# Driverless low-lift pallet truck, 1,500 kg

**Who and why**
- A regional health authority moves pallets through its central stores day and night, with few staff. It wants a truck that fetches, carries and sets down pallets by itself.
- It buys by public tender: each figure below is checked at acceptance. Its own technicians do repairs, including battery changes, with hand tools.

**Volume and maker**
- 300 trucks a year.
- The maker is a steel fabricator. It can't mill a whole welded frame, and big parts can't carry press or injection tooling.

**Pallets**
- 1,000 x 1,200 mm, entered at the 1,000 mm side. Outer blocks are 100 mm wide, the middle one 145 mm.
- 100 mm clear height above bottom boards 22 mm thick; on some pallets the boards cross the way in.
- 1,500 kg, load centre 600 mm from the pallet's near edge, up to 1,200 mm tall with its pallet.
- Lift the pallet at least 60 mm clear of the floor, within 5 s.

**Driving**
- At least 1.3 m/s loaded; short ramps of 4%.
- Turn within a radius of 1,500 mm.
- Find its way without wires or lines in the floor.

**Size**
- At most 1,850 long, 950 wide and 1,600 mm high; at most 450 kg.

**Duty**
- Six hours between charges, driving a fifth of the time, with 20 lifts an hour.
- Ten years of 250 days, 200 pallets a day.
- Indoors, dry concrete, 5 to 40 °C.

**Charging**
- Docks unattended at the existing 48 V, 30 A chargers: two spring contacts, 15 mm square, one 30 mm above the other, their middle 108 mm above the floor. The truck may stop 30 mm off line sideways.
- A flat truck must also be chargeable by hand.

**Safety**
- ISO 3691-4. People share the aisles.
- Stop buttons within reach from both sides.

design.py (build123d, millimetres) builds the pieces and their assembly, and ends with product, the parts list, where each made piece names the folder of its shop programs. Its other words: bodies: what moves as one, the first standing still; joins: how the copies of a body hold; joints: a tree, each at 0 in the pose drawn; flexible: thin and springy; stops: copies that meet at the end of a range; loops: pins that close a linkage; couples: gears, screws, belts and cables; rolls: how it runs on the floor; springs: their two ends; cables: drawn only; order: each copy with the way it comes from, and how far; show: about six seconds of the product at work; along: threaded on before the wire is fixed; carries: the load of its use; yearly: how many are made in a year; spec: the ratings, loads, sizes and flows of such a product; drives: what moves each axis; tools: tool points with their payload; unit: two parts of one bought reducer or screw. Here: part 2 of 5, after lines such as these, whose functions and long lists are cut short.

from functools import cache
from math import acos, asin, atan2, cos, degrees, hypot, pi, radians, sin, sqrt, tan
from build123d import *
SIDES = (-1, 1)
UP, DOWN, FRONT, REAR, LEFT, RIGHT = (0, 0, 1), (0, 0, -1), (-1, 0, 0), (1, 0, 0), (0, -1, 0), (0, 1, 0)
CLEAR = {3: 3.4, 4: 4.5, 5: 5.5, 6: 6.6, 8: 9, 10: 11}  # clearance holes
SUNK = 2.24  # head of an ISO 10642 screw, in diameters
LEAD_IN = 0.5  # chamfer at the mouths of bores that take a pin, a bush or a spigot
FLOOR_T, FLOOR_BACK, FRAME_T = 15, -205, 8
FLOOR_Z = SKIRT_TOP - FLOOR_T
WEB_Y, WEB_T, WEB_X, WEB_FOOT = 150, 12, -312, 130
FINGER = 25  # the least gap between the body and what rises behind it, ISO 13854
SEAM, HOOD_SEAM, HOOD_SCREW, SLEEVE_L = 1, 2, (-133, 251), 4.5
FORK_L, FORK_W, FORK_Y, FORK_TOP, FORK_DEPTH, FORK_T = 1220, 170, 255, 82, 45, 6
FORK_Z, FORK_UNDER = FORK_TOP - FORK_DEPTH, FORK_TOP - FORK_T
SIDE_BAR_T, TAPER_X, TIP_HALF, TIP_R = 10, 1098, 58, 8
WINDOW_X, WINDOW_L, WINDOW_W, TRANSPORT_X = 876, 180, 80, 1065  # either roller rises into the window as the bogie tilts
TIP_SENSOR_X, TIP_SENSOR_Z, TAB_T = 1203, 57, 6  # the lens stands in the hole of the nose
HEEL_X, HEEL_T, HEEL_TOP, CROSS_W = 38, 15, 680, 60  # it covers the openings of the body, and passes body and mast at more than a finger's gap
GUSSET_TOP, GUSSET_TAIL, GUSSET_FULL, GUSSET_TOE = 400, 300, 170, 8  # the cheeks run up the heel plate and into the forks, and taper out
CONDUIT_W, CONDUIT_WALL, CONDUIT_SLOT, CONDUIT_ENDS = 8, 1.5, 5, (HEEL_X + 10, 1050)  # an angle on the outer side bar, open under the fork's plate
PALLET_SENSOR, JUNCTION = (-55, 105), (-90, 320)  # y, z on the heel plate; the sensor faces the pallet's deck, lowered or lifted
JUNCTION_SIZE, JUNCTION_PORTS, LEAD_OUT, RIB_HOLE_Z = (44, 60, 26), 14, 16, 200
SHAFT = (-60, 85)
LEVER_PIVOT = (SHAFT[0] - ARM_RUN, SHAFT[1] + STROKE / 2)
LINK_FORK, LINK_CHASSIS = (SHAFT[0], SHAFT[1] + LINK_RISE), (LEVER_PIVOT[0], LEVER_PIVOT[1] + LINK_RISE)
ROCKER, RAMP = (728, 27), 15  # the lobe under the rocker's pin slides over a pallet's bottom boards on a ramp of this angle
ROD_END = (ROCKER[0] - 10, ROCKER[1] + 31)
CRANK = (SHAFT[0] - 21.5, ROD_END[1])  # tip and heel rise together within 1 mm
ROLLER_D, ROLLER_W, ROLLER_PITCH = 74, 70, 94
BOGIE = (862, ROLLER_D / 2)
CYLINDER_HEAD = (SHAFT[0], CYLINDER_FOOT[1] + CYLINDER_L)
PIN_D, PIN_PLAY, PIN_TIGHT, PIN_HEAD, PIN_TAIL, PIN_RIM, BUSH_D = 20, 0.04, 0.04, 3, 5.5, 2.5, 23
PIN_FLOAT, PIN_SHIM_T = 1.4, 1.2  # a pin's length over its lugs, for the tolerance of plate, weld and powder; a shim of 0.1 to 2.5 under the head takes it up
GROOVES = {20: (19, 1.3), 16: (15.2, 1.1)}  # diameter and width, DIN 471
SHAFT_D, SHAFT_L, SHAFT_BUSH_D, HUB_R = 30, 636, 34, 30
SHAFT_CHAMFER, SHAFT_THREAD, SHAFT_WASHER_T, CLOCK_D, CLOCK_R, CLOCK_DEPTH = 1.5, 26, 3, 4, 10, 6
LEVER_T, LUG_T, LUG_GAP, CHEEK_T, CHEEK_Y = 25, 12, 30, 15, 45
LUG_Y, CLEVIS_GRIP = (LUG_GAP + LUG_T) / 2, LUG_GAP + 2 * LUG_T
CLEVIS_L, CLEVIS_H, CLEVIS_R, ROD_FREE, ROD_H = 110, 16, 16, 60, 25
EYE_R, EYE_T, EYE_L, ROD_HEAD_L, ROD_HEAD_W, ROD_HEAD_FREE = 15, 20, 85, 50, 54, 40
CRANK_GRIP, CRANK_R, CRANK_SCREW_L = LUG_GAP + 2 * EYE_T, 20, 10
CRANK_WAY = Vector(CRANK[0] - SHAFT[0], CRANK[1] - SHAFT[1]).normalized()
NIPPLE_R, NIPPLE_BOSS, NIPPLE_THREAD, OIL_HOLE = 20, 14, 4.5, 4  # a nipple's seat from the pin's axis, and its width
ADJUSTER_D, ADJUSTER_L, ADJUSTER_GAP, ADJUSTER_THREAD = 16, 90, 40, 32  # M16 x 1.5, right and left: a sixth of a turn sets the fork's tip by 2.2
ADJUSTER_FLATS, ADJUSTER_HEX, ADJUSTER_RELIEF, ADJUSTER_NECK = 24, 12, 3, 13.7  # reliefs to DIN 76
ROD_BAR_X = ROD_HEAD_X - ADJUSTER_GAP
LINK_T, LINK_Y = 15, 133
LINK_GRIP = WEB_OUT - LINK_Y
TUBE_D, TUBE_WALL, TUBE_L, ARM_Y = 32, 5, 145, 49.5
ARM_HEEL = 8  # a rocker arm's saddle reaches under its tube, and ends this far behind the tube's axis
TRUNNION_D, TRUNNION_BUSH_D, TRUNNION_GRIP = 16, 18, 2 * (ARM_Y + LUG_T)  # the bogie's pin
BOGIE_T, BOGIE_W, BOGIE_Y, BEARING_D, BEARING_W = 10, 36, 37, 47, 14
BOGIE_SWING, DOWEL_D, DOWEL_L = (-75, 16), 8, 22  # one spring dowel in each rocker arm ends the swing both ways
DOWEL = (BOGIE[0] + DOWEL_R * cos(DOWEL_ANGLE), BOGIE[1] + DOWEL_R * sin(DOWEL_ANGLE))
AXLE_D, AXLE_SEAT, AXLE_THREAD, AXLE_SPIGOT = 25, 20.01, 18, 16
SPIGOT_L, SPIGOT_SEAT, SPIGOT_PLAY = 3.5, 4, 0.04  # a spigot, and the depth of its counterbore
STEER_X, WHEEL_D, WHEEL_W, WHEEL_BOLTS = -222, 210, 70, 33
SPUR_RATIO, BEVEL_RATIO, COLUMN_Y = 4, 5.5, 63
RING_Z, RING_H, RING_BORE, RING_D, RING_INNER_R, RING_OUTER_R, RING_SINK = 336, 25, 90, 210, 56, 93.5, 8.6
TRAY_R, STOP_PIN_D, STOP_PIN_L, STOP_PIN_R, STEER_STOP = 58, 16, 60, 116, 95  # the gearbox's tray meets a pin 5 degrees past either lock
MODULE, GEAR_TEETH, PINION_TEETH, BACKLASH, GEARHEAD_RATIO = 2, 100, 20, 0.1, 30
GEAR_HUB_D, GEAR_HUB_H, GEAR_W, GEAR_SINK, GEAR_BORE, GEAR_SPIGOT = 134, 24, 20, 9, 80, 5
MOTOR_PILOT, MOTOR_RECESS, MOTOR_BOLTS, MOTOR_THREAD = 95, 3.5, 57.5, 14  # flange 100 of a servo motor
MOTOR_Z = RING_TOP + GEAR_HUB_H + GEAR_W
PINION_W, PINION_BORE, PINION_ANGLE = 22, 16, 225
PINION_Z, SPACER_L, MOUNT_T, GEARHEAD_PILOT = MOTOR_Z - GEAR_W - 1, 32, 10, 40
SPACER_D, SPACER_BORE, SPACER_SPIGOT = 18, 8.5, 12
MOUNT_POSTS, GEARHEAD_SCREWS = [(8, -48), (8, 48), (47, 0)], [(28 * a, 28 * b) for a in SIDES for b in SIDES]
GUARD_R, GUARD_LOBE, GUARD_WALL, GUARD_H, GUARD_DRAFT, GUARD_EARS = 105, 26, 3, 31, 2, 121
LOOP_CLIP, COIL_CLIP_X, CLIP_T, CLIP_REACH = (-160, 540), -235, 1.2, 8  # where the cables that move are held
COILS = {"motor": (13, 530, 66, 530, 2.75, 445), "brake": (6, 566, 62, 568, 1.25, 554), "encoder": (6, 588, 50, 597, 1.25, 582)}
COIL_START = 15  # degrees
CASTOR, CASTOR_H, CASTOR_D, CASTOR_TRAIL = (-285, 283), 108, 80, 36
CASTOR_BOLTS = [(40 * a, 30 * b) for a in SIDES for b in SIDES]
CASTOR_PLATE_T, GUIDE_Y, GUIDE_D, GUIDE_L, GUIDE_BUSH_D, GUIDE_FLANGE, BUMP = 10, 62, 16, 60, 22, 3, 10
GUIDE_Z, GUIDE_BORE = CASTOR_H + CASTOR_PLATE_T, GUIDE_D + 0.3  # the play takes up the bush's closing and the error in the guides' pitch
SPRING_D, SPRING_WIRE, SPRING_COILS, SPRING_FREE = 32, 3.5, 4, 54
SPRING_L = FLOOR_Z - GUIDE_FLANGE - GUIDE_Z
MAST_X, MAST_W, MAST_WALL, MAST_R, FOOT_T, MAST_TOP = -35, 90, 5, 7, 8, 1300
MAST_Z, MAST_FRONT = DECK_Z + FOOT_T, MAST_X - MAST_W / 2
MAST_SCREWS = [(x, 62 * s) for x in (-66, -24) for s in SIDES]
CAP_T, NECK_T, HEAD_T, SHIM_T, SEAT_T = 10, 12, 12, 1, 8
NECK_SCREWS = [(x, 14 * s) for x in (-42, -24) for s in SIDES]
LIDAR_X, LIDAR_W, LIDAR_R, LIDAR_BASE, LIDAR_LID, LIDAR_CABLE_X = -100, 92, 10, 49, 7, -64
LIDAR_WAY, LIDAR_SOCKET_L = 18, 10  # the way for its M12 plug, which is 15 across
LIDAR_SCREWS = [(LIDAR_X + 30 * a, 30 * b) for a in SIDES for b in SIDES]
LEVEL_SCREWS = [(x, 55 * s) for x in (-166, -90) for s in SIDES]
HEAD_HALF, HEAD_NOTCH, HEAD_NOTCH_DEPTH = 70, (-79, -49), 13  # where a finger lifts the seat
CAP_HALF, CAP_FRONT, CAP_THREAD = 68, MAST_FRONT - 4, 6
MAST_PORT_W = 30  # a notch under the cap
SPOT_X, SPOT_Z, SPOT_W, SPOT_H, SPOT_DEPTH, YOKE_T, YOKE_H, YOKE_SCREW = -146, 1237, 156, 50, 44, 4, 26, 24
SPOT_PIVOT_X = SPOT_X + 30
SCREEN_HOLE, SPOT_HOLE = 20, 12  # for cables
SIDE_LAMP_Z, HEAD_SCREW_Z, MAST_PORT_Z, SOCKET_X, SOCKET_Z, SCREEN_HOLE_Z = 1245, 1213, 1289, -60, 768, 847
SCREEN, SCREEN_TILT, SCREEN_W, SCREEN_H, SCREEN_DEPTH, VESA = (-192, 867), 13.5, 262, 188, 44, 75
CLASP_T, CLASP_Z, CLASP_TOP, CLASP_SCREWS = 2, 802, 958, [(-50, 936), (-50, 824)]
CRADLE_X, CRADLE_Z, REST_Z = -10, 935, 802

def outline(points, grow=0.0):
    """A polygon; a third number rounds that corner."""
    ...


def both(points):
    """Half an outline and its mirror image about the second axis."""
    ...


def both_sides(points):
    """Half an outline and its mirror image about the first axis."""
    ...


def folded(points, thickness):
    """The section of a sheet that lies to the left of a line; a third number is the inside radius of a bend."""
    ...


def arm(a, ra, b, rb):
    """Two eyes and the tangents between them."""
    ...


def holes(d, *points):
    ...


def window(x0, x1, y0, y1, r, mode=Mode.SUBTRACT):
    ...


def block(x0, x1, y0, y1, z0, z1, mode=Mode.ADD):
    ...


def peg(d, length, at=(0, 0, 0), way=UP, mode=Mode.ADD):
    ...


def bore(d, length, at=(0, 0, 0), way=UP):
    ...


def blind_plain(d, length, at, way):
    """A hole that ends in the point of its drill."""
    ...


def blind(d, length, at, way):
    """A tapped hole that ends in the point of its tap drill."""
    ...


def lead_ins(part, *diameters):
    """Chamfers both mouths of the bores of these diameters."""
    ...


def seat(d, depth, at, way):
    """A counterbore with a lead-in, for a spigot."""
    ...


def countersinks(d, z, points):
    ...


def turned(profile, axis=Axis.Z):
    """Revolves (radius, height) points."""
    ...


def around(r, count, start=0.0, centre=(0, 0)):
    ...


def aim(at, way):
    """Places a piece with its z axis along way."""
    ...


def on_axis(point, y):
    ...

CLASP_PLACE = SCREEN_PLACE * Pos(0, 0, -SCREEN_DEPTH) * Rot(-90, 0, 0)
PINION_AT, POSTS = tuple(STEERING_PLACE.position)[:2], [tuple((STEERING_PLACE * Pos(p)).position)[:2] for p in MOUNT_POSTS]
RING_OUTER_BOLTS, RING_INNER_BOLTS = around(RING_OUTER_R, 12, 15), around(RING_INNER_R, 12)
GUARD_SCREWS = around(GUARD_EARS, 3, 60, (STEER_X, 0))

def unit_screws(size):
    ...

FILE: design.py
# ---------------------------------------------------------------- fork frame


@cache
def make_fork_plate():
    with BuildPart() as plate:
        with BuildSketch():
            add(outline(both_sides([(HEEL_X, FORK_W / 2), (TAPER_X, FORK_W / 2), (FORK_L, TIP_HALF, TIP_R + FORK_T)])))
            with Locations((WINDOW_X, 0)):
                RectangleRounded(WINDOW_L, WINDOW_W, 12, mode=Mode.SUBTRACT)
            holes(10, (TRANSPORT_X, 0))  # for a transport eye
        extrude(amount=FORK_T)
    return plate.part


@cache
def make_side_bar():
    x, z = ROCKER
    r, low = TUBE_D / 2, z - TUBE_D / 2
    foot = x - r * tan(radians(RAMP / 2))
    with BuildPart() as bar:
        with BuildSketch():
            lobe = [(foot - (FORK_Z - low) / tan(radians(RAMP)), FORK_Z, 30), (foot, low, r), (x + 17, low, 14), (x + 28, FORK_Z, 6)]
            add(outline([(HEEL_X, FORK_Z), *lobe, (TAPER_X, FORK_Z), (TAPER_X, FORK_UNDER), (HEEL_X, FORK_UNDER)]))
            holes(PIN_D, ROCKER)
        extrude(amount=SIDE_BAR_T)
        lead_ins(bar, PIN_D)
    return bar.part


@cache
def make_fork_nose():
    start = TAPER_X + 1.5
    half = FORK_W / 2 - (FORK_W / 2 - TIP_HALF) * 1.5 / (FORK_L - TAPER_X)
    lean = Vector(FORK_W / 2 - TIP_HALF, FORK_L - TAPER_X).normalized()
    with BuildPart() as nose:
        extrude(Plane.XY.offset(FORK_Z) * folded(both_sides([(start, -half), (FORK_L, -TIP_HALF, TIP_R)]), FORK_T), FORK_UNDER - FORK_Z)
        bore(20, FORK_T, (FORK_L, 0, TIP_SENSOR_Z), FRONT)
        for s in SIDES:
            bore(14, FORK_T + 1, (start + 17 * lean.Y, s * (half - 17 * lean.X), TIP_SENSOR_Z), (-lean.X, -s * lean.Y, 0))
    return nose.part


@cache
def make_sensor_tab():
    with BuildPart() as tab:
        with BuildSketch():
            add(outline(both([(18, FORK_UNDER), (18, FORK_Z + 2, 8)])))
            holes(18, (0, TIP_SENSOR_Z))
        extrude(amount=TAB_T)
    return tab.part


@cache
def make_fork_conduit():
    """A trough that keeps the tip sensor's lead from the linkage and the pallet; the lead is laid in from the side, with its plugs on."""
    with BuildPart() as conduit:
        with BuildSketch():
            Rectangle(CONDUIT_W, CONDUIT_W, align=Align.MIN)
            with Locations((CONDUIT_WALL, CONDUIT_WALL)):
                Rectangle(CONDUIT_W, CONDUIT_W, align=Align.MIN, mode=Mode.SUBTRACT)
        extrude(amount=(CONDUIT_ENDS[1] - CONDUIT_ENDS[0]) / 2, both=True)
    return conduit.part


def make_heel_plate():
    inner, outer = FORK_Y - FORK_W / 2, FORK_Y + FORK_W / 2
    with BuildPart() as heel:
        with BuildSketch():
            add(outline(both([(inner, FORK_Z), (inner, FORK_TOP), (outer, FORK_TOP), (outer, 400, 30), (150, HEEL_TOP, 30)])))
            holes(18, PALLET_SENSOR)
            holes(4, *[(JUNCTION[0] + v, JUNCTION[1] + u) for u, v in unit_screws(JUNCTION_SIZE)])
        extrude(amount=HEEL_T)
    return heel.part


def make_cross_member():
    """Butts on the inner cheeks, and takes the forks' moment from them in torsion."""
    with BuildPart() as member:
        Box(CROSS_W, 2 * (FORK_Y - CHEEK_Y - CHEEK_T), FORK_DEPTH)
    return member.part


@cache
def make_heel_rib():
    """Stiffens the heel plate and reaches over the cylinder."""
    x, z = CYLINDER_HEAD
    with BuildPart() as rib:
        with BuildSketch():
            add(outline([(HEEL_X, FORK_TOP), (HEEL_X, z), (x + 10, z + 24, 30), (x - 24, z + 24, 23), (x - 24, z - 24, 23), (-24, z - 24, 25), (HEEL_X - CROSS_W + 8, FORK_TOP)]))
            holes(PIN_D, CYLINDER_HEAD)
            holes(14, (HEEL_X - LEAD_OUT, RIB_HOLE_Z))  # a fork's lead, with its M8 plug
        extrude(amount=LUG_T)
        lead_ins(rib, PIN_D)
    return rib.part


@cache
def make_link_lug():
    x, z = LINK_FORK
    with BuildPart() as lug:
        with BuildSketch():
            add(outline([(HEEL_X, z - 32), (HEEL_X, z + 32), (x - 21, z + 19, 18), (x - 21, z - 19, 18)]))
            holes(PIN_D, LINK_FORK)
        extrude(amount=LUG_T)
        lead_ins(lug, PIN_D)
    return lug.part


@cache
def make_shaft_cheek():
    """Carries the cross shaft, and is the gusset of the fork's root: it passes unbroken under the heel, and stays a finger's gap from the body."""
    x, z = SHAFT
    rib = [(HEEL_X, GUSSET_TOP), (HEEL_X - 5, GUSSET_TOP), (FINGER, GUSSET_TOP - 40), (FINGER, z + 33, 40)]
    tail = [(HEEL_X - CROSS_W - 8, FORK_Z, 20), (GUSSET_FULL, FORK_Z, 100), (GUSSET_TAIL, FORK_UNDER - GUSSET_TOE), (GUSSET_TAIL, FORK_UNDER)]
    with BuildPart() as cheek:
        with BuildSketch():
            add(outline([(HEEL_X, FORK_UNDER), *rib, (x - 33, z + 33, 30), (x - 33, z - 33, 30), *tail]))
            holes(SHAFT_BUSH_D, SHAFT)
        extrude(amount=CHEEK_T)
        lead_ins(cheek, SHAFT_BUSH_D)
    return cheek.part


# ---------------------------------------------------------------- lift linkage

SPRING_PIN_WAY = (cos(radians(80)), sin(radians(80)))  # the shaft turns as it lifts: it is drilled along its neutral axis at mid-stroke


@cache
def make_lever():
    with BuildPart() as lever:
        with BuildSketch():
            add([arm(SHAFT, HUB_R, LEVER_PIVOT, 21), arm(SHAFT, HUB_R, CRANK, CRANK_R)])
            holes(SHAFT_D, SHAFT)
            holes(BUSH_D, LEVER_PIVOT)
            holes(PIN_D, CRANK)
        extrude(amount=LEVER_T)
        lead_ins(lever, SHAFT_D, BUSH_D, PIN_D)
        bore(6, CRANK_R, (*CRANK, LEVER_T / 2), CRANK_WAY)  # a set screw keeps the crank's pin from turning
        with Locations(aim((*SHAFT, LEVER_T / 2), (*SPRING_PIN_WAY, 0))):
            Cylinder(SPRING_PIN_D / 2, 4 * HUB_R, mode=Mode.SUBTRACT)
    return lever.part


def make_cross_shaft():
    """The washer on one end stops it at depth, and a pin spanner in the other turns its cross holes to the levers'."""
    with BuildPart() as shaft:
        Cylinder((SHAFT_D - PIN_PLAY) / 2, SHAFT_L)
        chamfer(shaft.edges().filter_by(GeomType.CIRCLE), SHAFT_CHAMFER)
        for s in SIDES:
            bore(SPRING_PIN_D, SHAFT_D, (-SHAFT_D / 2, 0, s * FORK_Y), REAR)
            blind(12, SHAFT_THREAD, (0, 0, s * SHAFT_L / 2), (0, 0, -s))
        blind_plain(CLOCK_D, CLOCK_DEPTH, (CLOCK_R, 0, -SHAFT_L / 2), UP)
    return shaft.part


@cache
def make_upper_link():
    with BuildPart() as link:
        with BuildSketch():
            add(arm(LINK_CHASSIS, 21, LINK_FORK, 21))
            holes(BUSH_D, LINK_CHASSIS, LINK_FORK)
        extrude(amount=LINK_T)
        lead_ins(link, BUSH_D)
    return link.part


@cache
def make_rod_bar():
    """Takes the adjuster's right-hand end; the origin is that face."""
    with BuildPart() as bar:
        Box(ROD_BAR_X - CRANK[0] - ROD_FREE, LUG_GAP, ROD_H, align=(Align.MAX, Align.CENTER, Align.CENTER))
        blind(ADJUSTER_D, ADJUSTER_THREAD, (0, 0, 0), FRONT)
    return bar.part


@cache
def make_rod_head():
    """Takes the adjuster's left-hand end; the origin is that face."""
    with BuildPart() as head:
        Box(ROD_HEAD_L, ROD_HEAD_W, ROD_H, align=(Align.MIN, Align.CENTER, Align.CENTER))
        blind(ADJUSTER_D, ADJUSTER_THREAD, (0, 0, 0), REAR)
    return head.part


@cache
def make_rod_adjuster():
    """A turnbuckle of quenched and tempered bar: right-handed toward -z, left-handed toward +z. It is set from below, with the forks raised and both ends pinned."""
    r, collar, end = ADJUSTER_D / 2, ADJUSTER_HEX / 2, ADJUSTER_L / 2
    start, neck = collar + ADJUSTER_RELIEF, ADJUSTER_NECK / 2
    with BuildPart() as adjuster:
        turned(both_sides([(0, end), (r - 1, end), (r, end - 1), (r, start), (neck, start), (neck, collar)]))
        hexagon(ADJUSTER_FLATS, -collar, ADJUSTER_HEX)
    return adjuster.part


def eye_plate(r, length, nipple):
    """The seat of a bush, a shank along x, and a boss for a grease nipple at that angle."""
    ((x, y),) = around(1, 1, nipple)
    with BuildPart() as plate:
        with BuildSketch() as sketch:
            Circle(r)
            Rectangle(length, CLEVIS_H, align=(Align.MIN, Align.CENTER))
            fillet(sketch.vertices().filter_by(lambda v: 0 < v.X < r), 4)
            Rectangle(NIPPLE_R, NIPPLE_BOSS, rotation=nipple, align=(Align.MIN, Align.CENTER))
            holes(BUSH_D, (0, 0))
        extrude(amount=EYE_T)
        lead_ins(plate, BUSH_D)
        bore(6, NIPPLE_R, (0, 0, EYE_T / 2), (x, y, 0))
    return plate.part


@cache
def make_clevis():
    """Greased from below, with the forks raised."""
    return eye_plate(CLEVIS_R, CLEVIS_L, -90)


@cache
def make_rod_eye():
    """Pushes close beside a rocker arm, so that the pin is little bent; greased through the fork's window."""
    return eye_plate(EYE_R, EYE_L, 180)


@cache
def make_rocker_tube():
    """The room between its bushes holds their grease."""
    with BuildPart() as tube:
        Cylinder(TUBE_D / 2, TUBE_L)
        Hole(BUSH_D / 2)
        lead_ins(tube, BUSH_D)
        bore(6, TUBE_D, way=REAR)
    return tube.part


@cache
def make_rocker_arm():
    """A bell crank: the rod's push reaches the bogie through the plate. Its saddle bears on the tube, and is welded on both sides and round its heel.

    The 4 mm fillets are left out for 15 mm under the rod pin, where a shim and a bush's flange lie against the plate.
    """
    x, z = ROCKER
    with BuildPart() as plate:
        with BuildSketch():
            top = [(BOGIE[0] + 19, BOGIE[1] + 16, 12), (DOWEL[0] + 6, FORK_UNDER - 2, 12), (ROD_END[0] - EYE_R, ROD_END[1] + EYE_R, EYE_R)]
            add(outline([(x, z), (x + ARM_HEEL, z - TUBE_D / 2), (BOGIE[0] + 19, BOGIE[1] - 18, 17), *top, (x - 25, z - 4)]))
            holes(TUBE_D + 0.2, ROCKER)
            holes(PIN_D, ROD_END)
            holes(TRUNNION_BUSH_D, BOGIE)
            holes(DOWEL_D, DOWEL)
        extrude(amount=LUG_T)
        lead_ins(plate, PIN_D, TRUNNION_BUSH_D)
    return plate.part


@cache
def make_bogie_link():
    """The axles' spigots and the trunnion carry the load; the screws only hold the links on."""
    ends = [(s * ROLLER_PITCH / 2, 0) for s in SIDES]
    with BuildPart() as link:
        with BuildSketch():
            SlotCenterToCenter(ROLLER_PITCH, BOGIE_W)
            holes(TRUNNION_D, (0, 0))
        extrude(amount=BOGIE_T)
        lead_ins(link, TRUNNION_D)
        countersinks(8, BOGIE_T, ends)
        for x, y in ends:
            seat(AXLE_SPIGOT, SPIGOT_SEAT, (x, y, 0), UP)
    return link.part


@cache
def make_roller_axle():
    """Seats for two 6204 bearings, and a spigot for each bogie link."""
    shoulder, end, r = ROLLER_W / 2 - BEARING_W, BOGIE_Y + SPIGOT_L, (AXLE_SPIGOT - SPIGOT_PLAY) / 2
    with BuildPart() as axle:
        turned(both_sides([(0, end), (r - LEAD_IN, end), (r, end - LEAD_IN), (r, BOGIE_Y), (AXLE_SEAT / 2 - LEAD_IN, BOGIE_Y), (AXLE_SEAT / 2, BOGIE_Y - LEAD_IN), (AXLE_SEAT / 2, shoulder), (AXLE_D / 2, shoulder)]))
        for s in SIDES:
            blind(8, AXLE_THREAD, (0, 0, s * end), (0, 0, -s))
    return axle.part


def pin(grip, tight=0, d=PIN_D):
    """Headed, with the groove of a DIN 471 circlip, and pressed in over the length that is tight; the origin is under the head."""
    r, head, groove, end = (d - PIN_PLAY) / 2, d / 2 + PIN_RIM, -grip - PIN_FLOAT, -grip - PIN_TAIL
    floor, width = GROOVES[d][0] / 2, GROOVES[d][1]
    neck = [((d + PIN_TIGHT) / 2, 0), ((d + PIN_TIGHT) / 2, -tight), (r, -tight)] if tight else [(r, 0)]
    with BuildPart() as body:
        turned([(0, PIN_HEAD), (head - 0.5, PIN_HEAD), (head, PIN_HEAD - 0.5), (head, 0), *neck, (r, groove), (floor, groove), (floor, groove - width), (r, groove - width), (r, end + 1), (r - 1, end), (0, end)])
    return body.part


@cache
def make_trunnion():
    """Passes through both arms of a rocker, and carries the bogie."""
    return pin(TRUNNION_GRIP, d=TRUNNION_D)


@cache
def make_rod_pin():
    """Passes through both arms of a rocker, and takes the rod's eyes."""
    return pin(TRUNNION_GRIP)


@cache
def make_crank_pin():
    return pin(CRANK_GRIP)


@cache
def make_link_stud():
    return pin(LINK_GRIP, WEB_T - 1)


@cache
def make_link_pin():
    return pin(LINK_GRIP)


@cache
def make_clevis_pin():
    return pin(CLEVIS_GRIP)


@cache
def make_rocker_pin():
    return pin(FORK_W)


# ---------------------------------------------------------------- steering and castors


def teeth(count):
    """Involute teeth of 20 degrees, the first one on +x."""
    pitch = MODULE * count / 2
    base, root, tip = pitch * cos(radians(20)), pitch - 1.25 * MODULE, pitch + MODULE

    def flank(r, way, middle, flare_by=0.0):
        roll = acos(min(base / r, 1))
        angle = middle + way * ((pi * MODULE / 2 - BACKLASH) / (2 * pitch) + tan(radians(20)) - radians(20) - tan(roll) + roll + flare_by / r)
        return (r * cos(angle), r * sin(angle))

    low, step = max(base, root + 0.3 * MODULE), 2 * pi / count
    with BuildSketch() as sketch:
        with BuildLine():
            for k in range(count):
                for way in SIDES:
                    ThreePointArc(*[flank(r, way, k * step) for r in (low, (low + tip) / 2, tip)])
                    Line(flank(low, way, k * step), flank(root, way, k * step, 0.1 * MODULE))
                Line(flank(tip, -1, k * step), flank(tip, 1, k * step))
                Line(flank(root, 1, k * step, 0.1 * MODULE), flank(root, -1, (k + 1) * step, 0.1 * MODULE))
        make_face()
    return sketch.sketch


def make_steering_gear():
    """Bolted through the slewing ring into the gearbox; the traction motor stands on it."""
    top = GEAR_HUB_H + GEAR_W
    with BuildPart() as gear:
        extrude(Plane.XY.offset(GEAR_HUB_H) * teeth(GEAR_TEETH), GEAR_W)
        turned([(0, -GEAR_SPIGOT), (RING_BORE / 2 - 0.52, -GEAR_SPIGOT), (RING_BORE / 2 - 0.02, 0.5 - GEAR_SPIGOT), (RING_BORE / 2 - 0.02, 0), (GEAR_HUB_D / 2, 0), (GEAR_HUB_D / 2, GEAR_HUB_H), (0, GEAR_HUB_H)])
        with Locations((0, 0, top)):
            CounterBoreHole(GEAR_BORE / 2, MOTOR_PILOT / 2, MOTOR_RECESS)
        with Locations(*[(x, y, top) for x, y in RING_INNER_BOLTS]):
            CounterBoreHole(CLEAR[8] / 2, 7, GEAR_SINK)
        for x, y in around(MOTOR_BOLTS, 4, 45):
            blind(8, MOTOR_THREAD, (x, y, top), DOWN)
    return gear.part


def make_steering_pinion():
    with BuildPart() as pinion:
        with BuildSketch():
            add(teeth(PINION_TEETH))
            Circle(PINION_BORE / 2, mode=Mode.SUBTRACT)
            Rectangle(PINION_BORE / 2 + 2.3, PARALLEL_KEY_B, align=(Align.MIN, Align.CENTER), mode=Mode.SUBTRACT)  # DIN 6885
        extrude(amount=PINION_W)
    return pinion.part


def guard_body(wall):
    """The room round the steering gear and its pinion, with a wall round and over it."""
    height = GUARD_H - GUARD_WALL + wall
    with BuildPart() as body:
        for centre, r in (((STEER_X, 0), GUARD_R + wall), (PINION_AT, GUARD_LOBE + wall)):
            with Locations(centre):
                Cone(r, r - height * tan(radians(GUARD_DRAFT)), height, align=(Align.CENTER, Align.CENTER, Align.MIN))
    return body.part


def guard_openings(mode):
    """The traction motor and the pinion go in through them."""
    for centre, d in (((STEER_X, 0), 140), (PINION_AT, MODULE * (PINION_TEETH + 3.5))):
        peg(d, GUARD_H, (*centre, 0), mode=mode)


def make_gear_guard():
    """Keeps fingers and cables out of the steering gear."""
    with BuildPart() as guard:
        add(guard_body(GUARD_WALL))
        for point, root in zip(GUARD_SCREWS, around(GUARD_R - 10, 3, 60, (STEER_X, 0))):
            extrude(arm(point, 9, root, 16), GUARD_WALL)
            peg(14, SLEEVE_L, (*point, 0))
            bore(8, SLEEVE_L, (*point, 0))
        add(guard_body(0), mode=Mode.SUBTRACT)
        guard_openings(Mode.SUBTRACT)
    return guard.part


def make_gearhead_mount():
    with BuildPart() as mount:
        with BuildSketch():
            add(outline(both_sides([(-37, 38, 6), (0, 60, 8), (20, 60, 8), (58, 20, 10)])))
            holes(GEARHEAD_PILOT, (0, 0))
            holes(CLEAR[8], *MOUNT_POSTS)
        extrude(amount=MOUNT_T)
        with Locations(*[aim((x, y, 0), DOWN) for x, y in GEARHEAD_SCREWS]):
            CounterSinkHole(CLEAR[5] / 2, SUNK * 5 / 2, counter_sink_angle=90)
        lead_ins(mount, GEARHEAD_PILOT)
        for x, y in MOUNT_POSTS:
            seat(SPACER_SPIGOT, SPIGOT_SEAT, (x, y, 0), UP)
    return mount.part


@cache
def make_mount_spacer():
    """Its spigots locate the gearhead's mount on the bridge; the origin is its middle."""
    end, r = SPACER_L / 2 + SPIGOT_L, (SPACER_SPIGOT - SPIGOT_PLAY) / 2
    with BuildPart() as spacer:
        turned(both_sides([(SPACER_BORE / 2, end), (r - LEAD_IN, end), (r, end - LEAD_IN), (r, SPACER_L / 2), (SPACER_D / 2, SPACER_L / 2)]))
    return spacer.part


@cache
def make_castor_carrier():
    with BuildPart() as carrier:
        with BuildSketch():
            RectangleRounded(104, 2 * GUIDE_Y + 40, 20)
            holes(8, *CASTOR_BOLTS)
            holes(12, *[(0, s * GUIDE_Y) for s in SIDES])
        extrude(amount=CASTOR_PLATE_T)
    return carrier.part


@cache
def make_guide_bush():
    """Pressed into the floor from below; its flange seats the spring, its ends are the castor's stops."""
    r, foot = (GUIDE_BUSH_D + PIN_TIGHT) / 2, GUIDE_Z + BUMP - FLOOR_Z
    with BuildPart() as bush:
        turned([(GUIDE_BORE / 2, foot), (r - 0.5, foot), (r, foot + 0.5), (r, -GUIDE_FLANGE), (SPRING_D / 2, -GUIDE_FLANGE), (SPRING_D / 2, 0), (r, 0), (r, FLOOR_T - 0.5), (r - 0.5, FLOOR_T), (GUIDE_BORE / 2, FLOOR_T)])
    return bush.part


@cache
def make_castor_spring():
    with BuildPart() as spring:
        peg(SPRING_D, SPRING_L)
        bore(SPRING_D - 2 * SPRING_WIRE, SPRING_L)
    return spring.part


# ---------------------------------------------------------------- mast

MAST_HOLES = [  # diameter, where it enters, which way
    (SPOT_HOLE, (MAST_FRONT, 0, SPOT_Z), REAR),
    (SCREEN_HOLE, (MAST_FRONT, 0, SCREEN_HOLE_Z), REAR),
    *[(5, (MAST_FRONT, s * YOKE_SCREW, SPOT_Z), REAR) for s in SIDES],
    (5, (MAST_FRONT, 0, HEAD_SCREW_Z), REAR),
    (5, (MAST_X, -MAST_W / 2, HEAD_SCREW_Z), RIGHT),
    (16, (MAST_X, -MAST_W / 2, SIDE_LAMP_Z), RIGHT),
    (16, (SOCKET_X, MAST_W / 2, SOCKET_Z), LEFT),
    *[(5, on_axis(p, s * MAST_W / 2), (0, -s, 0)) for s in SIDES for p in CLASP_SCREWS],
    *[(5, (CRADLE_X, -MAST_W / 2, z), RIGHT) for z in (CRADLE_Z, REST_Z + 12)],
]


def make_mast_tube():
    with BuildPart() as tube:
        with BuildSketch(Plane((MAST_X, 0, MAST_Z))):
            RectangleRounded(MAST_W, MAST_W, MAST_R)
            RectangleRounded(MAST_W - 2 * MAST_WALL, MAST_W - 2 * MAST_WALL, MAST_R - MAST_WALL, mode=Mode.SUBTRACT)
        extrude(amount=MAST_TOP - MAST_Z)
        for d, at, way in MAST_HOLES:
            bore(d, MAST_WALL, at, way)
        with BuildSketch(Plane.YZ.offset(MAST_FRONT)):
            with Locations((0, MAST_TOP)):
                SlotCenterToCenter(2 * (MAST_TOP - MAST_PORT_Z), MAST_PORT_W, rotation=90)
        extrude(amount=MAST_WALL, mode=Mode.SUBTRACT)
    return tube.part


def make_mast_foot():
    with BuildPart() as foot:
        with BuildSketch():
            window(MAST_FRONT - 4, MAST_FRONT + MAST_W + 2, -76, 76, 4, Mode.ADD)
            window(-72, -12, -41, 41, 5)
        extrude(amount=FOOT_T)
        countersinks(8, FOOT_T, MAST_SCREWS)
    return foot.part


def make_mast_cap():
    with BuildPart() as cap:
        with BuildSketch():
            window(CAP_FRONT, MAST_FRONT + MAST_W + 2, -CAP_HALF, CAP_HALF, 3, Mode.ADD)
            holes(LIDAR_WAY, (LIDAR_CABLE_X, 0))
            holes(6, *NECK_SCREWS)
        extrude(amount=CAP_T)
        blind(5, CAP_THREAD, (CAP_FRONT, 0, CAP_T / 2), REAR)  # spare threads in its edges, for a cowl or an aerial
        for s in SIDES:
            blind(5, CAP_THREAD, (MAST_X, s * CAP_HALF, CAP_T / 2), (0, -s, 0))
    return cap.part


def make_mast_neck():
    with BuildPart() as neck:
        with BuildSketch():
            window(-79, -14, -24, 24, 4, Mode.ADD)
            holes(LIDAR_WAY, (LIDAR_CABLE_X, 0))
            holes(CLEAR[6], *NECK_SCREWS)
        extrude(amount=NECK_T)
    return neck.part


def make_head_plate():
    with BuildPart() as head:
        with BuildSketch():
            window(-183, 5, -HEAD_HALF, HEAD_HALF, 3, Mode.ADD)
            for s in SIDES:
                window(*HEAD_NOTCH, s * HEAD_HALF - HEAD_NOTCH_DEPTH, s * HEAD_HALF + HEAD_NOTCH_DEPTH, 3)
            window(-150, -92, -38, 38, 12)
            holes(LIDAR_WAY, (LIDAR_CABLE_X, 0))
            holes(5, *LEVEL_SCREWS)
        extrude(amount=HEAD_T)
        countersinks(6, HEAD_T, NECK_SCREWS)
    return head.part


def make_lidar_seat():
    """Sketched upside down: the lidar's screws come from below."""
    with BuildPart() as seat:
        with BuildSketch():
            window(-176, -48, -64, 64, 3, Mode.ADD)
            holes(LIDAR_WAY, (LIDAR_CABLE_X, 0))
            holes(CLEAR[5], *LEVEL_SCREWS)
        extrude(amount=SEAT_T)
        countersinks(5, SEAT_T, LIDAR_SCREWS)
    return seat.part


def make_lamp_yoke():
    half = SPOT_W / 2 + YOKE_T
    with BuildPart() as yoke:
        extrude(folded(both_sides([(SPOT_PIVOT_X - 10, -half), (MAST_FRONT, -half, YOKE_T)]), YOKE_T), YOKE_H / 2, both=True)
        fillet(yoke.edges().filter_by(Axis.Y).group_by(Axis.X)[0], 5)
        bore(CLEAR[5], 2 * half, (SPOT_PIVOT_X, -half, 0), RIGHT)
        for d, y in ((CLEAR[5], -YOKE_SCREW), (SPOT_HOLE, 0), (CLEAR[5], YOKE_SCREW)):
            bore(d, YOKE_T, (MAST_FRONT, y, 0), FRONT)
    return yoke.part


@cache
def make_left_clasp():
    """An angle whose short leg leans with the screen (VESA 75), and whose long leg lies on the mast's side."""
    half = MAST_W / 2 + CLASP_T
    lean = tan(radians(SCREEN_TILT))
    back = CLASP_PLACE.position
    mast_side = CLASP_PLACE.inverse() * Location(Plane.XZ.offset(MAST_W / 2))
    low, high = CLASP_Z - back.Z, CLASP_TOP - back.Z
    with BuildPart() as clasp:
        extrude(folded([(16, 0), (half, 0, CLASP_T), (half, 35)], CLASP_T), 52, both=True)
        with BuildSketch(Plane(mast_side)):
            add(outline([(back.X + 26 + low * lean, CLASP_Z), (MAST_FRONT + MAST_W - MAST_R, CLASP_Z, 3), (MAST_FRONT + MAST_W - MAST_R, CLASP_TOP, 3), (back.X + 26 + high * lean, CLASP_TOP)]))
            holes(CLEAR[5], *CLASP_SCREWS, (CRADLE_X, CRADLE_Z), (CRADLE_X, REST_Z + 12))
        extrude(amount=CLASP_T)
        for s in SIDES:
            bore(CLEAR[4], CLASP_T, (VESA / 2, 0, s * VESA / 2), RIGHT)
    return clasp.part


def make_right_clasp():
    with BuildPart() as clasp:
        add(mirror(make_left_clasp(), Plane.YZ, mode=Mode.PRIVATE))
    return clasp.part


def make_pendant_cradle():
    """Holds the top of the hand control; the origin is its screw."""
    with BuildPart() as cradle:
        extrude(folded([(-24, 0), (22, 0, CLASP_T), (22, 22, CLASP_T), (8, 22)], CLASP_T), 15, both=True)
        bore(CLEAR[5], CLASP_T, way=RIGHT)
    return cradle.part


def make_pendant_rest():
    """The hand control stands on it; the origin is its screw."""
    with BuildPart() as rest:
        extrude(Plane.YZ * folded([(0, 10), (0, -12, CLASP_T), (20, -12)], CLASP_T), 20, both=True)
        fillet(rest.edges().filter_by(Axis.Z).group_by(Axis.Y)[-1], 5)
        bore(CLEAR[5], CLASP_T, way=RIGHT)
    return rest.part


# ---------------------------------------------------------------- standard parts


def hexagon(flats, z, height, mode=Mode.ADD):
    with BuildSketch(Plane.XY.offset(z)) as sketch:
        RegularPolygon(flats / 2, 6, major_radius=False)
    extrude(sketch.sketch, height, mode=mode)


@cache
def cap_screw(d, length):
    head, key = {3: (5.5, 2.5), 4: (7, 3), 5: (8.5, 4), 6: (10, 5), 8: (13, 6), 10: (16, 8), 12: (18, 10)}[d]
    with BuildPart() as screw:
        turned([(0, -length), (0.42 * d, -length), (d / 2, 0.1 * d - length), (d / 2, 0), (head / 2, 0), (head / 2, 0.9 * d), (head / 2 - 0.09 * d, d), (0, d)])
        hexagon(key, d, -0.55 * d, Mode.SUBTRACT)
    return screw.part


@cache
def button_screw(d, length):
    head, key = {4: (7.6, 2.5), 5: (9.5, 3), 6: (10.5, 4), 8: (14, 5)}[d]
    with BuildPart() as screw:
        turned([(0, -length), (0.4 * d, -length), (d / 2, 0.1 * d - length), (d / 2, 0), (head / 2, 0), (head / 2, 0.25 * d, 0.3 * d), (0.38 * d, 0.55 * d), (0, 0.55 * d)])
        hexagon(key, 0.55 * d, -0.35 * d, Mode.SUBTRACT)
    return screw.part


@cache
def sunk_screw(d, length):
    with BuildPart() as screw:
        turned([(0, -length), (0.4 * d, -length), (d / 2, 0.1 * d - length), (d / 2, (1 - SUNK) * d / 2), (SUNK * d / 2, 0), (0, 0)])
        hexagon({5: 3, 6: 4, 8: 5}[d], 0, -0.38 * d, Mode.SUBTRACT)
    return screw.part


@cache
def shoulder_screw(length):
    """ISO 7379, 16 x M12; the origin is where the shoulder seats."""
    with BuildPart() as screw:
        turned([(0, -18), (5, -18), (6, -17), (6, 0), (7.98, 0), (7.98, length), (12, length), (12, length + 10), (11, length + 11), (0, length + 11)])
        hexagon(8, length + 11, -6, Mode.SUBTRACT)
    return screw.part

@cache
def ring(inner, outer, height):
    with BuildPart() as body:
        peg(outer, height)
        bore(inner, height)
    return body.part


@cache
def nut(d):
    flats, height = {5: (8, 4.7), 12: (18, 6), 16: (24, 8)}[d]
    with BuildPart() as body:
        hexagon(flats, 0, height)
        bore(d, height)
    return body.part


HEXAGON_STANDOFF_MALE_M = 3  # both threads, major diameter
HEXAGON_STANDOFF_MALE_PITCH = 0.5  # thread pitch
HEXAGON_STANDOFF_MALE_L = 8  # length of the hexagon, the height that it gives
HEXAGON_STANDOFF_MALE_STUD = 6  # stud length
HEXAGON_STANDOFF_MALE_AF = 5.5  # width across flats
HEXAGON_STANDOFF_MALE_DEPTH = 6  # female thread depth


def make_hexagon_standoff_male_standoff():
    up, down = (Align.CENTER, Align.CENTER, Align.MIN), (Align.CENTER, Align.CENTER, Align.MAX)
    with BuildPart() as standoff:
        Cylinder(0.59 * HEXAGON_STANDOFF_MALE_AF, HEXAGON_STANDOFF_MALE_L, align=up)
        chamfer(standoff.edges().filter_by(GeomType.CIRCLE), 0.08 * HEXAGON_STANDOFF_MALE_AF)  # turned ends, which cut the hexagon's corners
        with BuildSketch():
            RegularPolygon(HEXAGON_STANDOFF_MALE_AF / 2, 6, major_radius=False, rotation=30)
        extrude(amount=HEXAGON_STANDOFF_MALE_L, mode=Mode.INTERSECT)
        with Locations((0, 0, HEXAGON_STANDOFF_MALE_L)):
            Cylinder(HEXAGON_STANDOFF_MALE_M / 2, HEXAGON_STANDOFF_MALE_DEPTH, align=down, mode=Mode.SUBTRACT)  # female thread, at its major diameter
        Cylinder(HEXAGON_STANDOFF_MALE_M / 2 - 0.65 * HEXAGON_STANDOFF_MALE_PITCH, 1.5 * HEXAGON_STANDOFF_MALE_PITCH, align=down)  # undercut
        with Locations((0, 0, -1.5 * HEXAGON_STANDOFF_MALE_PITCH)):
            Cylinder(HEXAGON_STANDOFF_MALE_M / 2, HEXAGON_STANDOFF_MALE_STUD - 1.5 * HEXAGON_STANDOFF_MALE_PITCH, align=down)  # stud
        chamfer(standoff.edges().group_by(Axis.Z)[0], 0.6 * HEXAGON_STANDOFF_MALE_PITCH)
    return standoff.part


@cache
def bush(inner, outer, length, flange, oil_hole=False):
    """A flanged composite bush, oversize for its H7 seat; the flange seats on z = 0, and an oil hole faces +x."""
    wall, r = (outer - inner) / 2, (outer + PIN_TIGHT) / 2
    with BuildPart() as body:
        turned([(inner / 2, wall), (flange / 2, wall), (flange / 2, 0), (r, 0), (r, wall - length + 0.6), (r - 0.2, wall - length), (inner / 2, wall - length)])
        if oil_hole:
            bore(OIL_HOLE, outer, (0, 0, (wall - length) / 2), REAR)
    return body.part


# DIN 471: thickness, height of the lugs, width opposite the gap, plier holes, width of a lug, gap when fitted
CIRCLIPS = {20: (1.2, 4, 2.6, 2, 4, 3.6), 16: (1, 3.7, 2.2, 1.7, 3.4, 3.3)}


@cache
def circlip(d):
    """Its face lies on z = 0, with the ring below."""
    thickness, lug, back, hole, wide, gap = CIRCLIPS[d]
    inner, aside = GROOVES[d][0] / 2, (gap + wide) / 2
    with BuildPart() as clip:
        with BuildSketch() as flat:
            with Locations((0, 0.2 * back)):
                Circle(inner + 0.8 * back)  # off centre: the ring thins towards its lugs
            with Locations((-aside, -0.6 * inner), (aside, -0.6 * inner)):
                Rectangle(wide, inner + lug, align=(Align.CENTER, Align.MAX))
            Circle(inner + lug, mode=Mode.INTERSECT)
            Circle(inner, mode=Mode.SUBTRACT)
            Rectangle(gap, inner + 2 * lug, align=(Align.CENTER, Align.MAX), mode=Mode.SUBTRACT)
            fillet(flat.vertices(), 0.15 * back)
            down = sqrt((inner + lug - hole) ** 2 - aside**2)
            holes(hole, (-aside, -down), (aside, -down))  # for the pliers
        extrude(amount=-thickness)
    return clip.part


@cache
def make_steering_stop():
    """ISO 8734, m6, from z = 0 down."""
    r = (STOP_PIN_D + 0.02) / 2
    with BuildPart() as dowel:
        turned([(0, 0), (r, 0, 1), (r, 3 - STOP_PIN_L), (r - 0.8, -STOP_PIN_L), (0, -STOP_PIN_L)])
    return dowel.part


@cache
def make_grease_nipple():
    """DIN 71412 A, M6 x 1; the origin is under its hexagon."""
    with BuildPart() as nipple:
        turned([(1, -NIPPLE_THREAD), (2.5, -NIPPLE_THREAD), (3, 0.5 - NIPPLE_THREAD), (3, 3), (2.4, 4), (2.4, 5.5), (3.25, 7, 1), (2, 9.5), (0, 9.5), (0, 6), (1, 6)])
        hexagon(7, 0, 3)
        bore(2, 3)
    return nipple.part


@cache
def set_screw(d, length):
    """ISO 4026, from z = 0 down."""
    with BuildPart() as screw:
        turned([(0, -length), (0.4 * d, -length), (d / 2, 0.1 * d - length), (d / 2, 0), (0, 0)])
        hexagon(d / 2, 0, -0.6 * d, Mode.SUBTRACT)
    return screw.part


SPRING_PIN_D, SPRING_PIN_L = 8, 60


@cache
def spring_pin(d, length):
    """ISO 8752, as it sits in its drilled hole, from z = 0 down."""
    wall = {8: 1.5, 10: 2}[d]
    with BuildPart() as body:
        peg(d, length, way=DOWN)
        chamfer(body.edges().filter_by(GeomType.CIRCLE), 0.22 * d, wall / 2)
        bore(d - 2 * wall, length, way=DOWN)
        block(-0.6, 0.6, -d, 0, -length, 0, Mode.SUBTRACT)
    return body.part


PARALLEL_KEY_B = 5  # width
PARALLEL_KEY_H = 5  # height
PARALLEL_KEY_L = 20  # length over the round ends
PARALLEL_KEY_CHAMFER = 0.3  # chamfer of the long edges


def make_parallel_key_key():
    with BuildPart() as key:
        with BuildSketch():
            SlotOverall(PARALLEL_KEY_L, PARALLEL_KEY_B)
        extrude(amount=PARALLEL_KEY_H)
        chamfer(key.faces().sort_by(Axis.Z)[0].edges() + key.faces().sort_by(Axis.Z)[-1].edges(), PARALLEL_KEY_CHAMFER)
    return key.part


@cache
def make_eye_bolt():
    """DIN 580 M10. The truck is lifted empty, on a spreader bar: each eye takes 190 of its 230 kg, straight up."""
    with BuildPart() as bolt:
        turned([(0, -17), (4.1, -17), (5, -16), (5, 0), (12.5, 0), (12.5, 3.6), (3, 8), (0, 8)])
        with Locations(Location((0, 0, 24), (90, 0, 0))):
            Torus(18, 4.5)
    return bolt.part


@cache
def hole_plug(hole, head, wall):
    with BuildPart() as plug:
        r, catch = hole / 2 - 0.15, -wall - 0.1
        turned([(0, 2), (0.27 * head, 2), (head / 2, 0.6), (head / 2, 0), (r, 0), (r, catch), (r + 0.65, catch), (r - 0.5, catch - 3), (r - 1.2, catch - 3), (r - 1.2, 0), (0, 0)])
        with PolarLocations(0, 4, angular_range=180):
            Box(hole + 2, 3, wall + 4, align=(Align.CENTER, Align.CENTER, Align.MAX), mode=Mode.SUBTRACT)  # eight barbed legs
    return plug.part


@cache
def limiter(flange, length):
    """Takes a screw's preload past a plastic wall."""
    with BuildPart() as sleeve:
        turned([(3.1, 1), (flange / 2, 1), (flange / 2, 0), (3.9, 0), (3.9, -length), (3.1, -length)])
    return sleeve.part


@cache
def buffer(d, height):
    """Self-adhesive; the face that sticks lies on z = 0."""
    with BuildPart() as body:
        turned([(0, 0), (d / 2, 0), (0.42 * d, height, 2), (0, height)])
    return body.part


RING_TERMINAL_BARE_HOLE = 5.3  # hole in the palm
RING_TERMINAL_BARE_B = 9.5  # palm width
RING_TERMINAL_BARE_T = 1.7  # palm thickness
RING_TERMINAL_BARE_L = 23  # length overall
RING_TERMINAL_BARE_TUBE = 5.5  # tube diameter
RING_TERMINAL_BARE_INNER = 3.8  # tube bore
RING_TERMINAL_BARE_BARREL = 8  # tube length for the crimp


def make_ring_terminal_bare_lug():
    end = RING_TERMINAL_BARE_L - RING_TERMINAL_BARE_B / 2
    with BuildPart() as lug:
        with BuildSketch():
            Circle(RING_TERMINAL_BARE_B / 2)
            with Locations((RING_TERMINAL_BARE_B / 4, 0)):
                Rectangle(RING_TERMINAL_BARE_B / 2 + 0.2, RING_TERMINAL_BARE_B)
            Circle(RING_TERMINAL_BARE_HOLE / 2, mode=Mode.SUBTRACT)
        extrude(amount=RING_TERMINAL_BARE_T)
        with BuildSketch(Plane.YZ.offset(RING_TERMINAL_BARE_B / 2)):  # the flat palm opens into the tube
            with Locations((0, RING_TERMINAL_BARE_T / 2)):
                RectangleRounded(RING_TERMINAL_BARE_B, RING_TERMINAL_BARE_T, 0.2 * RING_TERMINAL_BARE_T)
        with BuildSketch(Plane.YZ.offset(end - RING_TERMINAL_BARE_BARREL)):
            with Locations((0, RING_TERMINAL_BARE_TUBE / 2)):
                RectangleRounded(RING_TERMINAL_BARE_TUBE, RING_TERMINAL_BARE_TUBE, RING_TERMINAL_BARE_TUBE / 2 - 0.02)  # as good as round
        loft()
        with BuildSketch(Plane.YZ.offset(end - RING_TERMINAL_BARE_BARREL)):
            with Locations((0, RING_TERMINAL_BARE_TUBE / 2)):
                Circle(RING_TERMINAL_BARE_TUBE / 2)
        extrude(amount=RING_TERMINAL_BARE_BARREL)
        with BuildSketch(Plane.YZ.offset(end)):
            with Locations((0, RING_TERMINAL_BARE_TUBE / 2)):
                Circle(RING_TERMINAL_BARE_INNER / 2)
        extrude(amount=-RING_TERMINAL_BARE_BARREL, mode=Mode.SUBTRACT)
        with Locations((end - RING_TERMINAL_BARE_BARREL + 1.3, 0, RING_TERMINAL_BARE_TUBE)):
            Cylinder(0.8, RING_TERMINAL_BARE_TUBE, mode=Mode.SUBTRACT)  # to see that the wire is home
    return lug.part


def p_clip(d):
    """Nylon, 10 wide, for an M4 screw; its lower leg lies on z = 0, the cable runs along y and the screw is at +x."""
    screw, r, bend = d / 2 + CLIP_REACH, (d + CLIP_T) / 2, 1 + CLIP_T / 2
    low, middle, upper = CLIP_T / 2, d / 2 + CLIP_T, 1.5 * CLIP_T + 0.2
    fall = asin((middle - upper - bend) / (r + bend))
    with BuildPart() as band:
        with BuildLine(Plane.XZ) as line:
            Line((screw + 5, low), (0, low))
            CenterArc((0, middle), r, -90, -270 - degrees(fall))
            CenterArc(((r + bend) * cos(fall), upper + bend), bend, 180 - degrees(fall), 90 + degrees(fall))
            Line(((r + bend) * cos(fall), upper), (screw + 5, upper))
        with BuildSketch(Plane((screw + 5, 0, low), x_dir=RIGHT, z_dir=FRONT)):
            Rectangle(10, CLIP_T)
        sweep(path=line.line)
        bore(4.4, 5, (screw, 0, 0))
        fillet(band.edges().filter_by(Axis.Z).group_by(Axis.X)[-1], 4)
    return band.part


def grommet(hole, wall, cable_d):
    r, inner = hole / 2, cable_d / 2
    with BuildPart() as body:
        turned([(inner, 2), (r + 2.5, 2), (r + 2.5, 0), (r, 0), (r, -wall), (r + 2, -wall), (r, -wall - 3), (inner, -wall - 3)])
    return body.part


@cache
def make_bearing_inner():
    with BuildPart() as inner:
        turned([(10, 0), (14.3, 0), (14.3, 5), (16.3, 7), (14.3, 9), (14.3, BEARING_W), (10, BEARING_W)])
    return inner.part


@cache
def make_bearing_outer():
    with BuildPart() as outer:
        turned([(14.35, 0), (BEARING_D / 2, 0), (BEARING_D / 2, BEARING_W), (14.35, BEARING_W), (14.35, 9), (16.35, 7), (14.35, 5)])
    return outer.part


@cache
def make_load_roller():
    """Polyurethane on a steel hub, bored for two 6204 bearings."""
    half, seat = ROLLER_W / 2, (BEARING_D - 0.02) / 2  # N7
    with BuildPart() as roller:
        turned(both_sides([(20, half - BEARING_W), (seat, half - BEARING_W), (seat, half - 0.5), (seat + 0.5, half), (ROLLER_D / 2, half, 3)]))
    return roller.part


# ---------------------------------------------------------------- castor, with its plate's top at z = 0


@cache
def make_castor_plate():
    with BuildPart() as plate:
        with BuildSketch():
            RectangleRounded(100, 85, 8)
            holes(CLEAR[8], *CASTOR_BOLTS)
        extrude(amount=-4)
        turned([(0, -4), (30, -4), (30, -9), (10, -9), (10, -17.1), (15, -17.1), (15, -20), (0, -20)])
    return plate.part


@cache
def make_castor_fork():
    axle = (-CASTOR_TRAIL, CASTOR_D / 2 - CASTOR_H)
    with BuildPart() as fork:
        with BuildSketch(Plane.XZ):
            add(outline([(-20, -13), (20, -13), (14, -32, 10), (axle[0] + 6, axle[1] - 12, 10), (axle[0] - 14, axle[1] - 8, 10)]))
        extrude(amount=22, both=True)
        block(-60, 30, -18.5, 18.5, -100, -17, Mode.SUBTRACT)
        peg(60, 7.95, (0, 0, -17))
        bore(20.1, 10, (0, 0, -18))
        peg(10, 44, on_axis(axle, -22), RIGHT)
        for s in SIDES:
            peg(16, 1.2, on_axis(axle, s * 22), (0, s, 0))  # riveted
    return fork.part


@cache
def make_castor_wheel():
    with BuildPart() as wheel:
        turned(both_sides([(5.03, 18.3), (11, 18.3), (11, 12), (28, 12), (30, 16), (CASTOR_D / 2, 16, 5)]))
    return wheel.part


# ---------------------------------------------------------------- drive unit, about the middle of its wheel

TRAY_TOP = RING_Z - WHEEL_D / 2
SPUR_Z = TRAY_TOP - 26


def make_gearbox_case():
    """A helical stage in the tray, a spiral bevel stage beside the wheel; their teeth and upper bearings aren't drawn"""
    with BuildPart() as case:
        turned([(0, 13), (42, 13), (44, 44), (72, 44, 5), (72, 96, 6), (32, 96), (32, 110, 3), (0, 110)], Axis.Y)
        with BuildSketch():
            window(-30, 30, 42, 81, 12, Mode.ADD)
        extrude(amount=SPUR_Z - 8)
        extrude(Plane.XY.offset(SPUR_Z - 8) * arm((0, 0), 68, (0, COLUMN_Y), TRAY_R), 31)
        peg(135, 3, (0, 0, TRAY_TOP - 3))
        peg(RING_BORE - 0.04, 8, (0, 0, TRAY_TOP))
        revolve(outline([(0, 13), (36, 13), (36, 40), (31, 40), (31, 50), (65, 50), (65, 90), (23.5, 90), (23.5, 105), (18, 105), (18, 107), (0, 107)]), Axis.Y, mode=Mode.SUBTRACT)
        extrude(Plane.XY.offset(SPUR_Z - 0.1) * arm((0, 0), 16, (0, COLUMN_Y), 52), 12.2, mode=Mode.SUBTRACT)
        bore(20.1, SPUR_Z - 55, (0, COLUMN_Y, 55))
        bore(30.1, 40, (0, 0, SPUR_Z))
        for x, y in RING_INNER_BOLTS:
            bore(8, 12, (x, y, TRAY_TOP), DOWN)
        peg(16, 5, (0, 96, -45), RIGHT)  # drain plug
    return case.part


def make_gearbox_input():
    with BuildPart() as shaft:
        turned([(0, SPUR_Z), (12, SPUR_Z), (12, SPUR_Z + 12.2), (15, SPUR_Z + 12.2), (15, SPUR_Z + 70), (0, SPUR_Z + 70)])
        with BuildSketch(Plane.XY.offset(SPUR_Z + 70)):
            Circle(9.5)
            with Locations((17, 0)):
                Rectangle(20, 20, mode=Mode.SUBTRACT)
        extrude(amount=-32, mode=Mode.SUBTRACT)
    return shaft.part


def make_gearbox_countershaft():
    with BuildPart() as shaft:
        turned([(0, 42), (9, 42), (12, 60), (10, 60), (10, SPUR_Z), (50, SPUR_Z), (50, SPUR_Z + 12), (0, SPUR_Z + 12)])
    return shaft.part


def make_gearbox_output():
    with BuildPart() as shaft:
        turned([(0, -8), (19, -8), (19.98, -7), (19.98, 0), (45, 0), (45, 12), (17.5, 12), (17.5, 78), (42, 78), (42, 74), (60, 76), (60, 86), (14, 86), (14, 90), (10, 90), (10, 105), (0, 105)], Axis.Y)
        for x, z in around(WHEEL_BOLTS, 5):
            bore(10, 12, (x, 0, z), RIGHT)
    return shaft.part


def taper_ring(inner, outer, width, cup):
    small, large = (inner + outer) / 4, (inner + 3 * outer) / 8 + 1
    with BuildPart() as body:
        turned([(small + 0.05, 0), (outer / 2, 0), (outer / 2, width), (large + 0.05, width)] if cup else [(inner / 2, 0), (small, 0), (large, width), (inner / 2, width)])
    return body.part


def make_hub_seal():
    with BuildPart() as seal:
        turned([(18, 0), (36.15, 0), (36.15, 8), (33, 8), (33, 2.5), (21, 2.5), (20, 7), (18, 7), (16.6, 5), (16.6, 4), (18, 2)])  # the lip as moulded
    return seal.part


def make_wheel_centre():
    with BuildPart() as centre:
        turned([(20, -10), (76, -10), (78, -WHEEL_W / 2), (85, -WHEEL_W / 2), (85, WHEEL_W / 2), (78, WHEEL_W / 2), (76, 0), (20, 0)], Axis.Y)
        for x, z in around(WHEEL_BOLTS, 5):
            bore(CLEAR[10], 10, (x, 0, z), LEFT)
    return centre.part


def make_wheel_tyre():
    with BuildPart() as tyre:
        turned(both_sides([(85, WHEEL_W / 2), (WHEEL_D / 2, WHEEL_W / 2, 6)]), Axis.Y)
    return tyre.part


def slewing_ring(outer):
    track, middle = 73.75 + 0.05 * outer, RING_H / 2
    with BuildPart() as body:
        edge = (RING_D if outer else RING_BORE) / 2
        turned([(edge, 0), (track, 0), (track, middle - 7), (track + 7, middle), (track, middle + 7), (track, RING_H), (edge, RING_H)])
        for x, y in RING_OUTER_BOLTS if outer else RING_INNER_BOLTS:
            bore(CLEAR[8], RING_H, (x, y, 0))
            if outer:
                bore(14, RING_SINK, (x, y, 0))
    return body.part


def on_coil(name, turns, centre=(0, 0)):
    """A point of a cable's coil, which runs clockwise and downward, and the way that it runs there."""
    _, _, r, top, whole, low = COILS[name]
    angle = COIL_START - 360 * turns
    ((x, y),) = around(r, 1, angle, centre)
    return Vector(x, y, top + (low - top) * turns / whole), Vector(sin(radians(angle)), -cos(radians(angle)), 0)


def elbow_plug(name, d, case):
    """Stands out from the motor's side, with its mouth toward the end of the coil."""
    mouth, way = on_coil(name, COILS[name][4])
    mouth -= (0, 0, MOTOR_Z)
    knee = mouth + way * (d / 2 + 6)
    peg(d, d + 6, mouth, way)
    peg(d - 2, hypot(knee.X, knee.Y) - case + 2, knee, (-knee.X, -knee.Y, 0))


def make_traction_stator():
    with BuildPart() as stator:
        with BuildSketch():
            RectangleRounded(100, 100, 9)
            holes(CLEAR[8], *around(MOTOR_BOLTS, 4, 45))
        extrude(amount=10)
        peg(MOTOR_PILOT - 0.04, 3, way=DOWN)
        peg(100, 140)
        elbow_plug("motor", 20, 50)
        revolve(Plane.XZ * outline([(0, -3), (10.03, -3), (10.03, 18), (30, 18), (30, 126), (10.03, 126), (10.03, 140), (0, 140)]), Axis.Z, mode=Mode.SUBTRACT)
    return stator.part
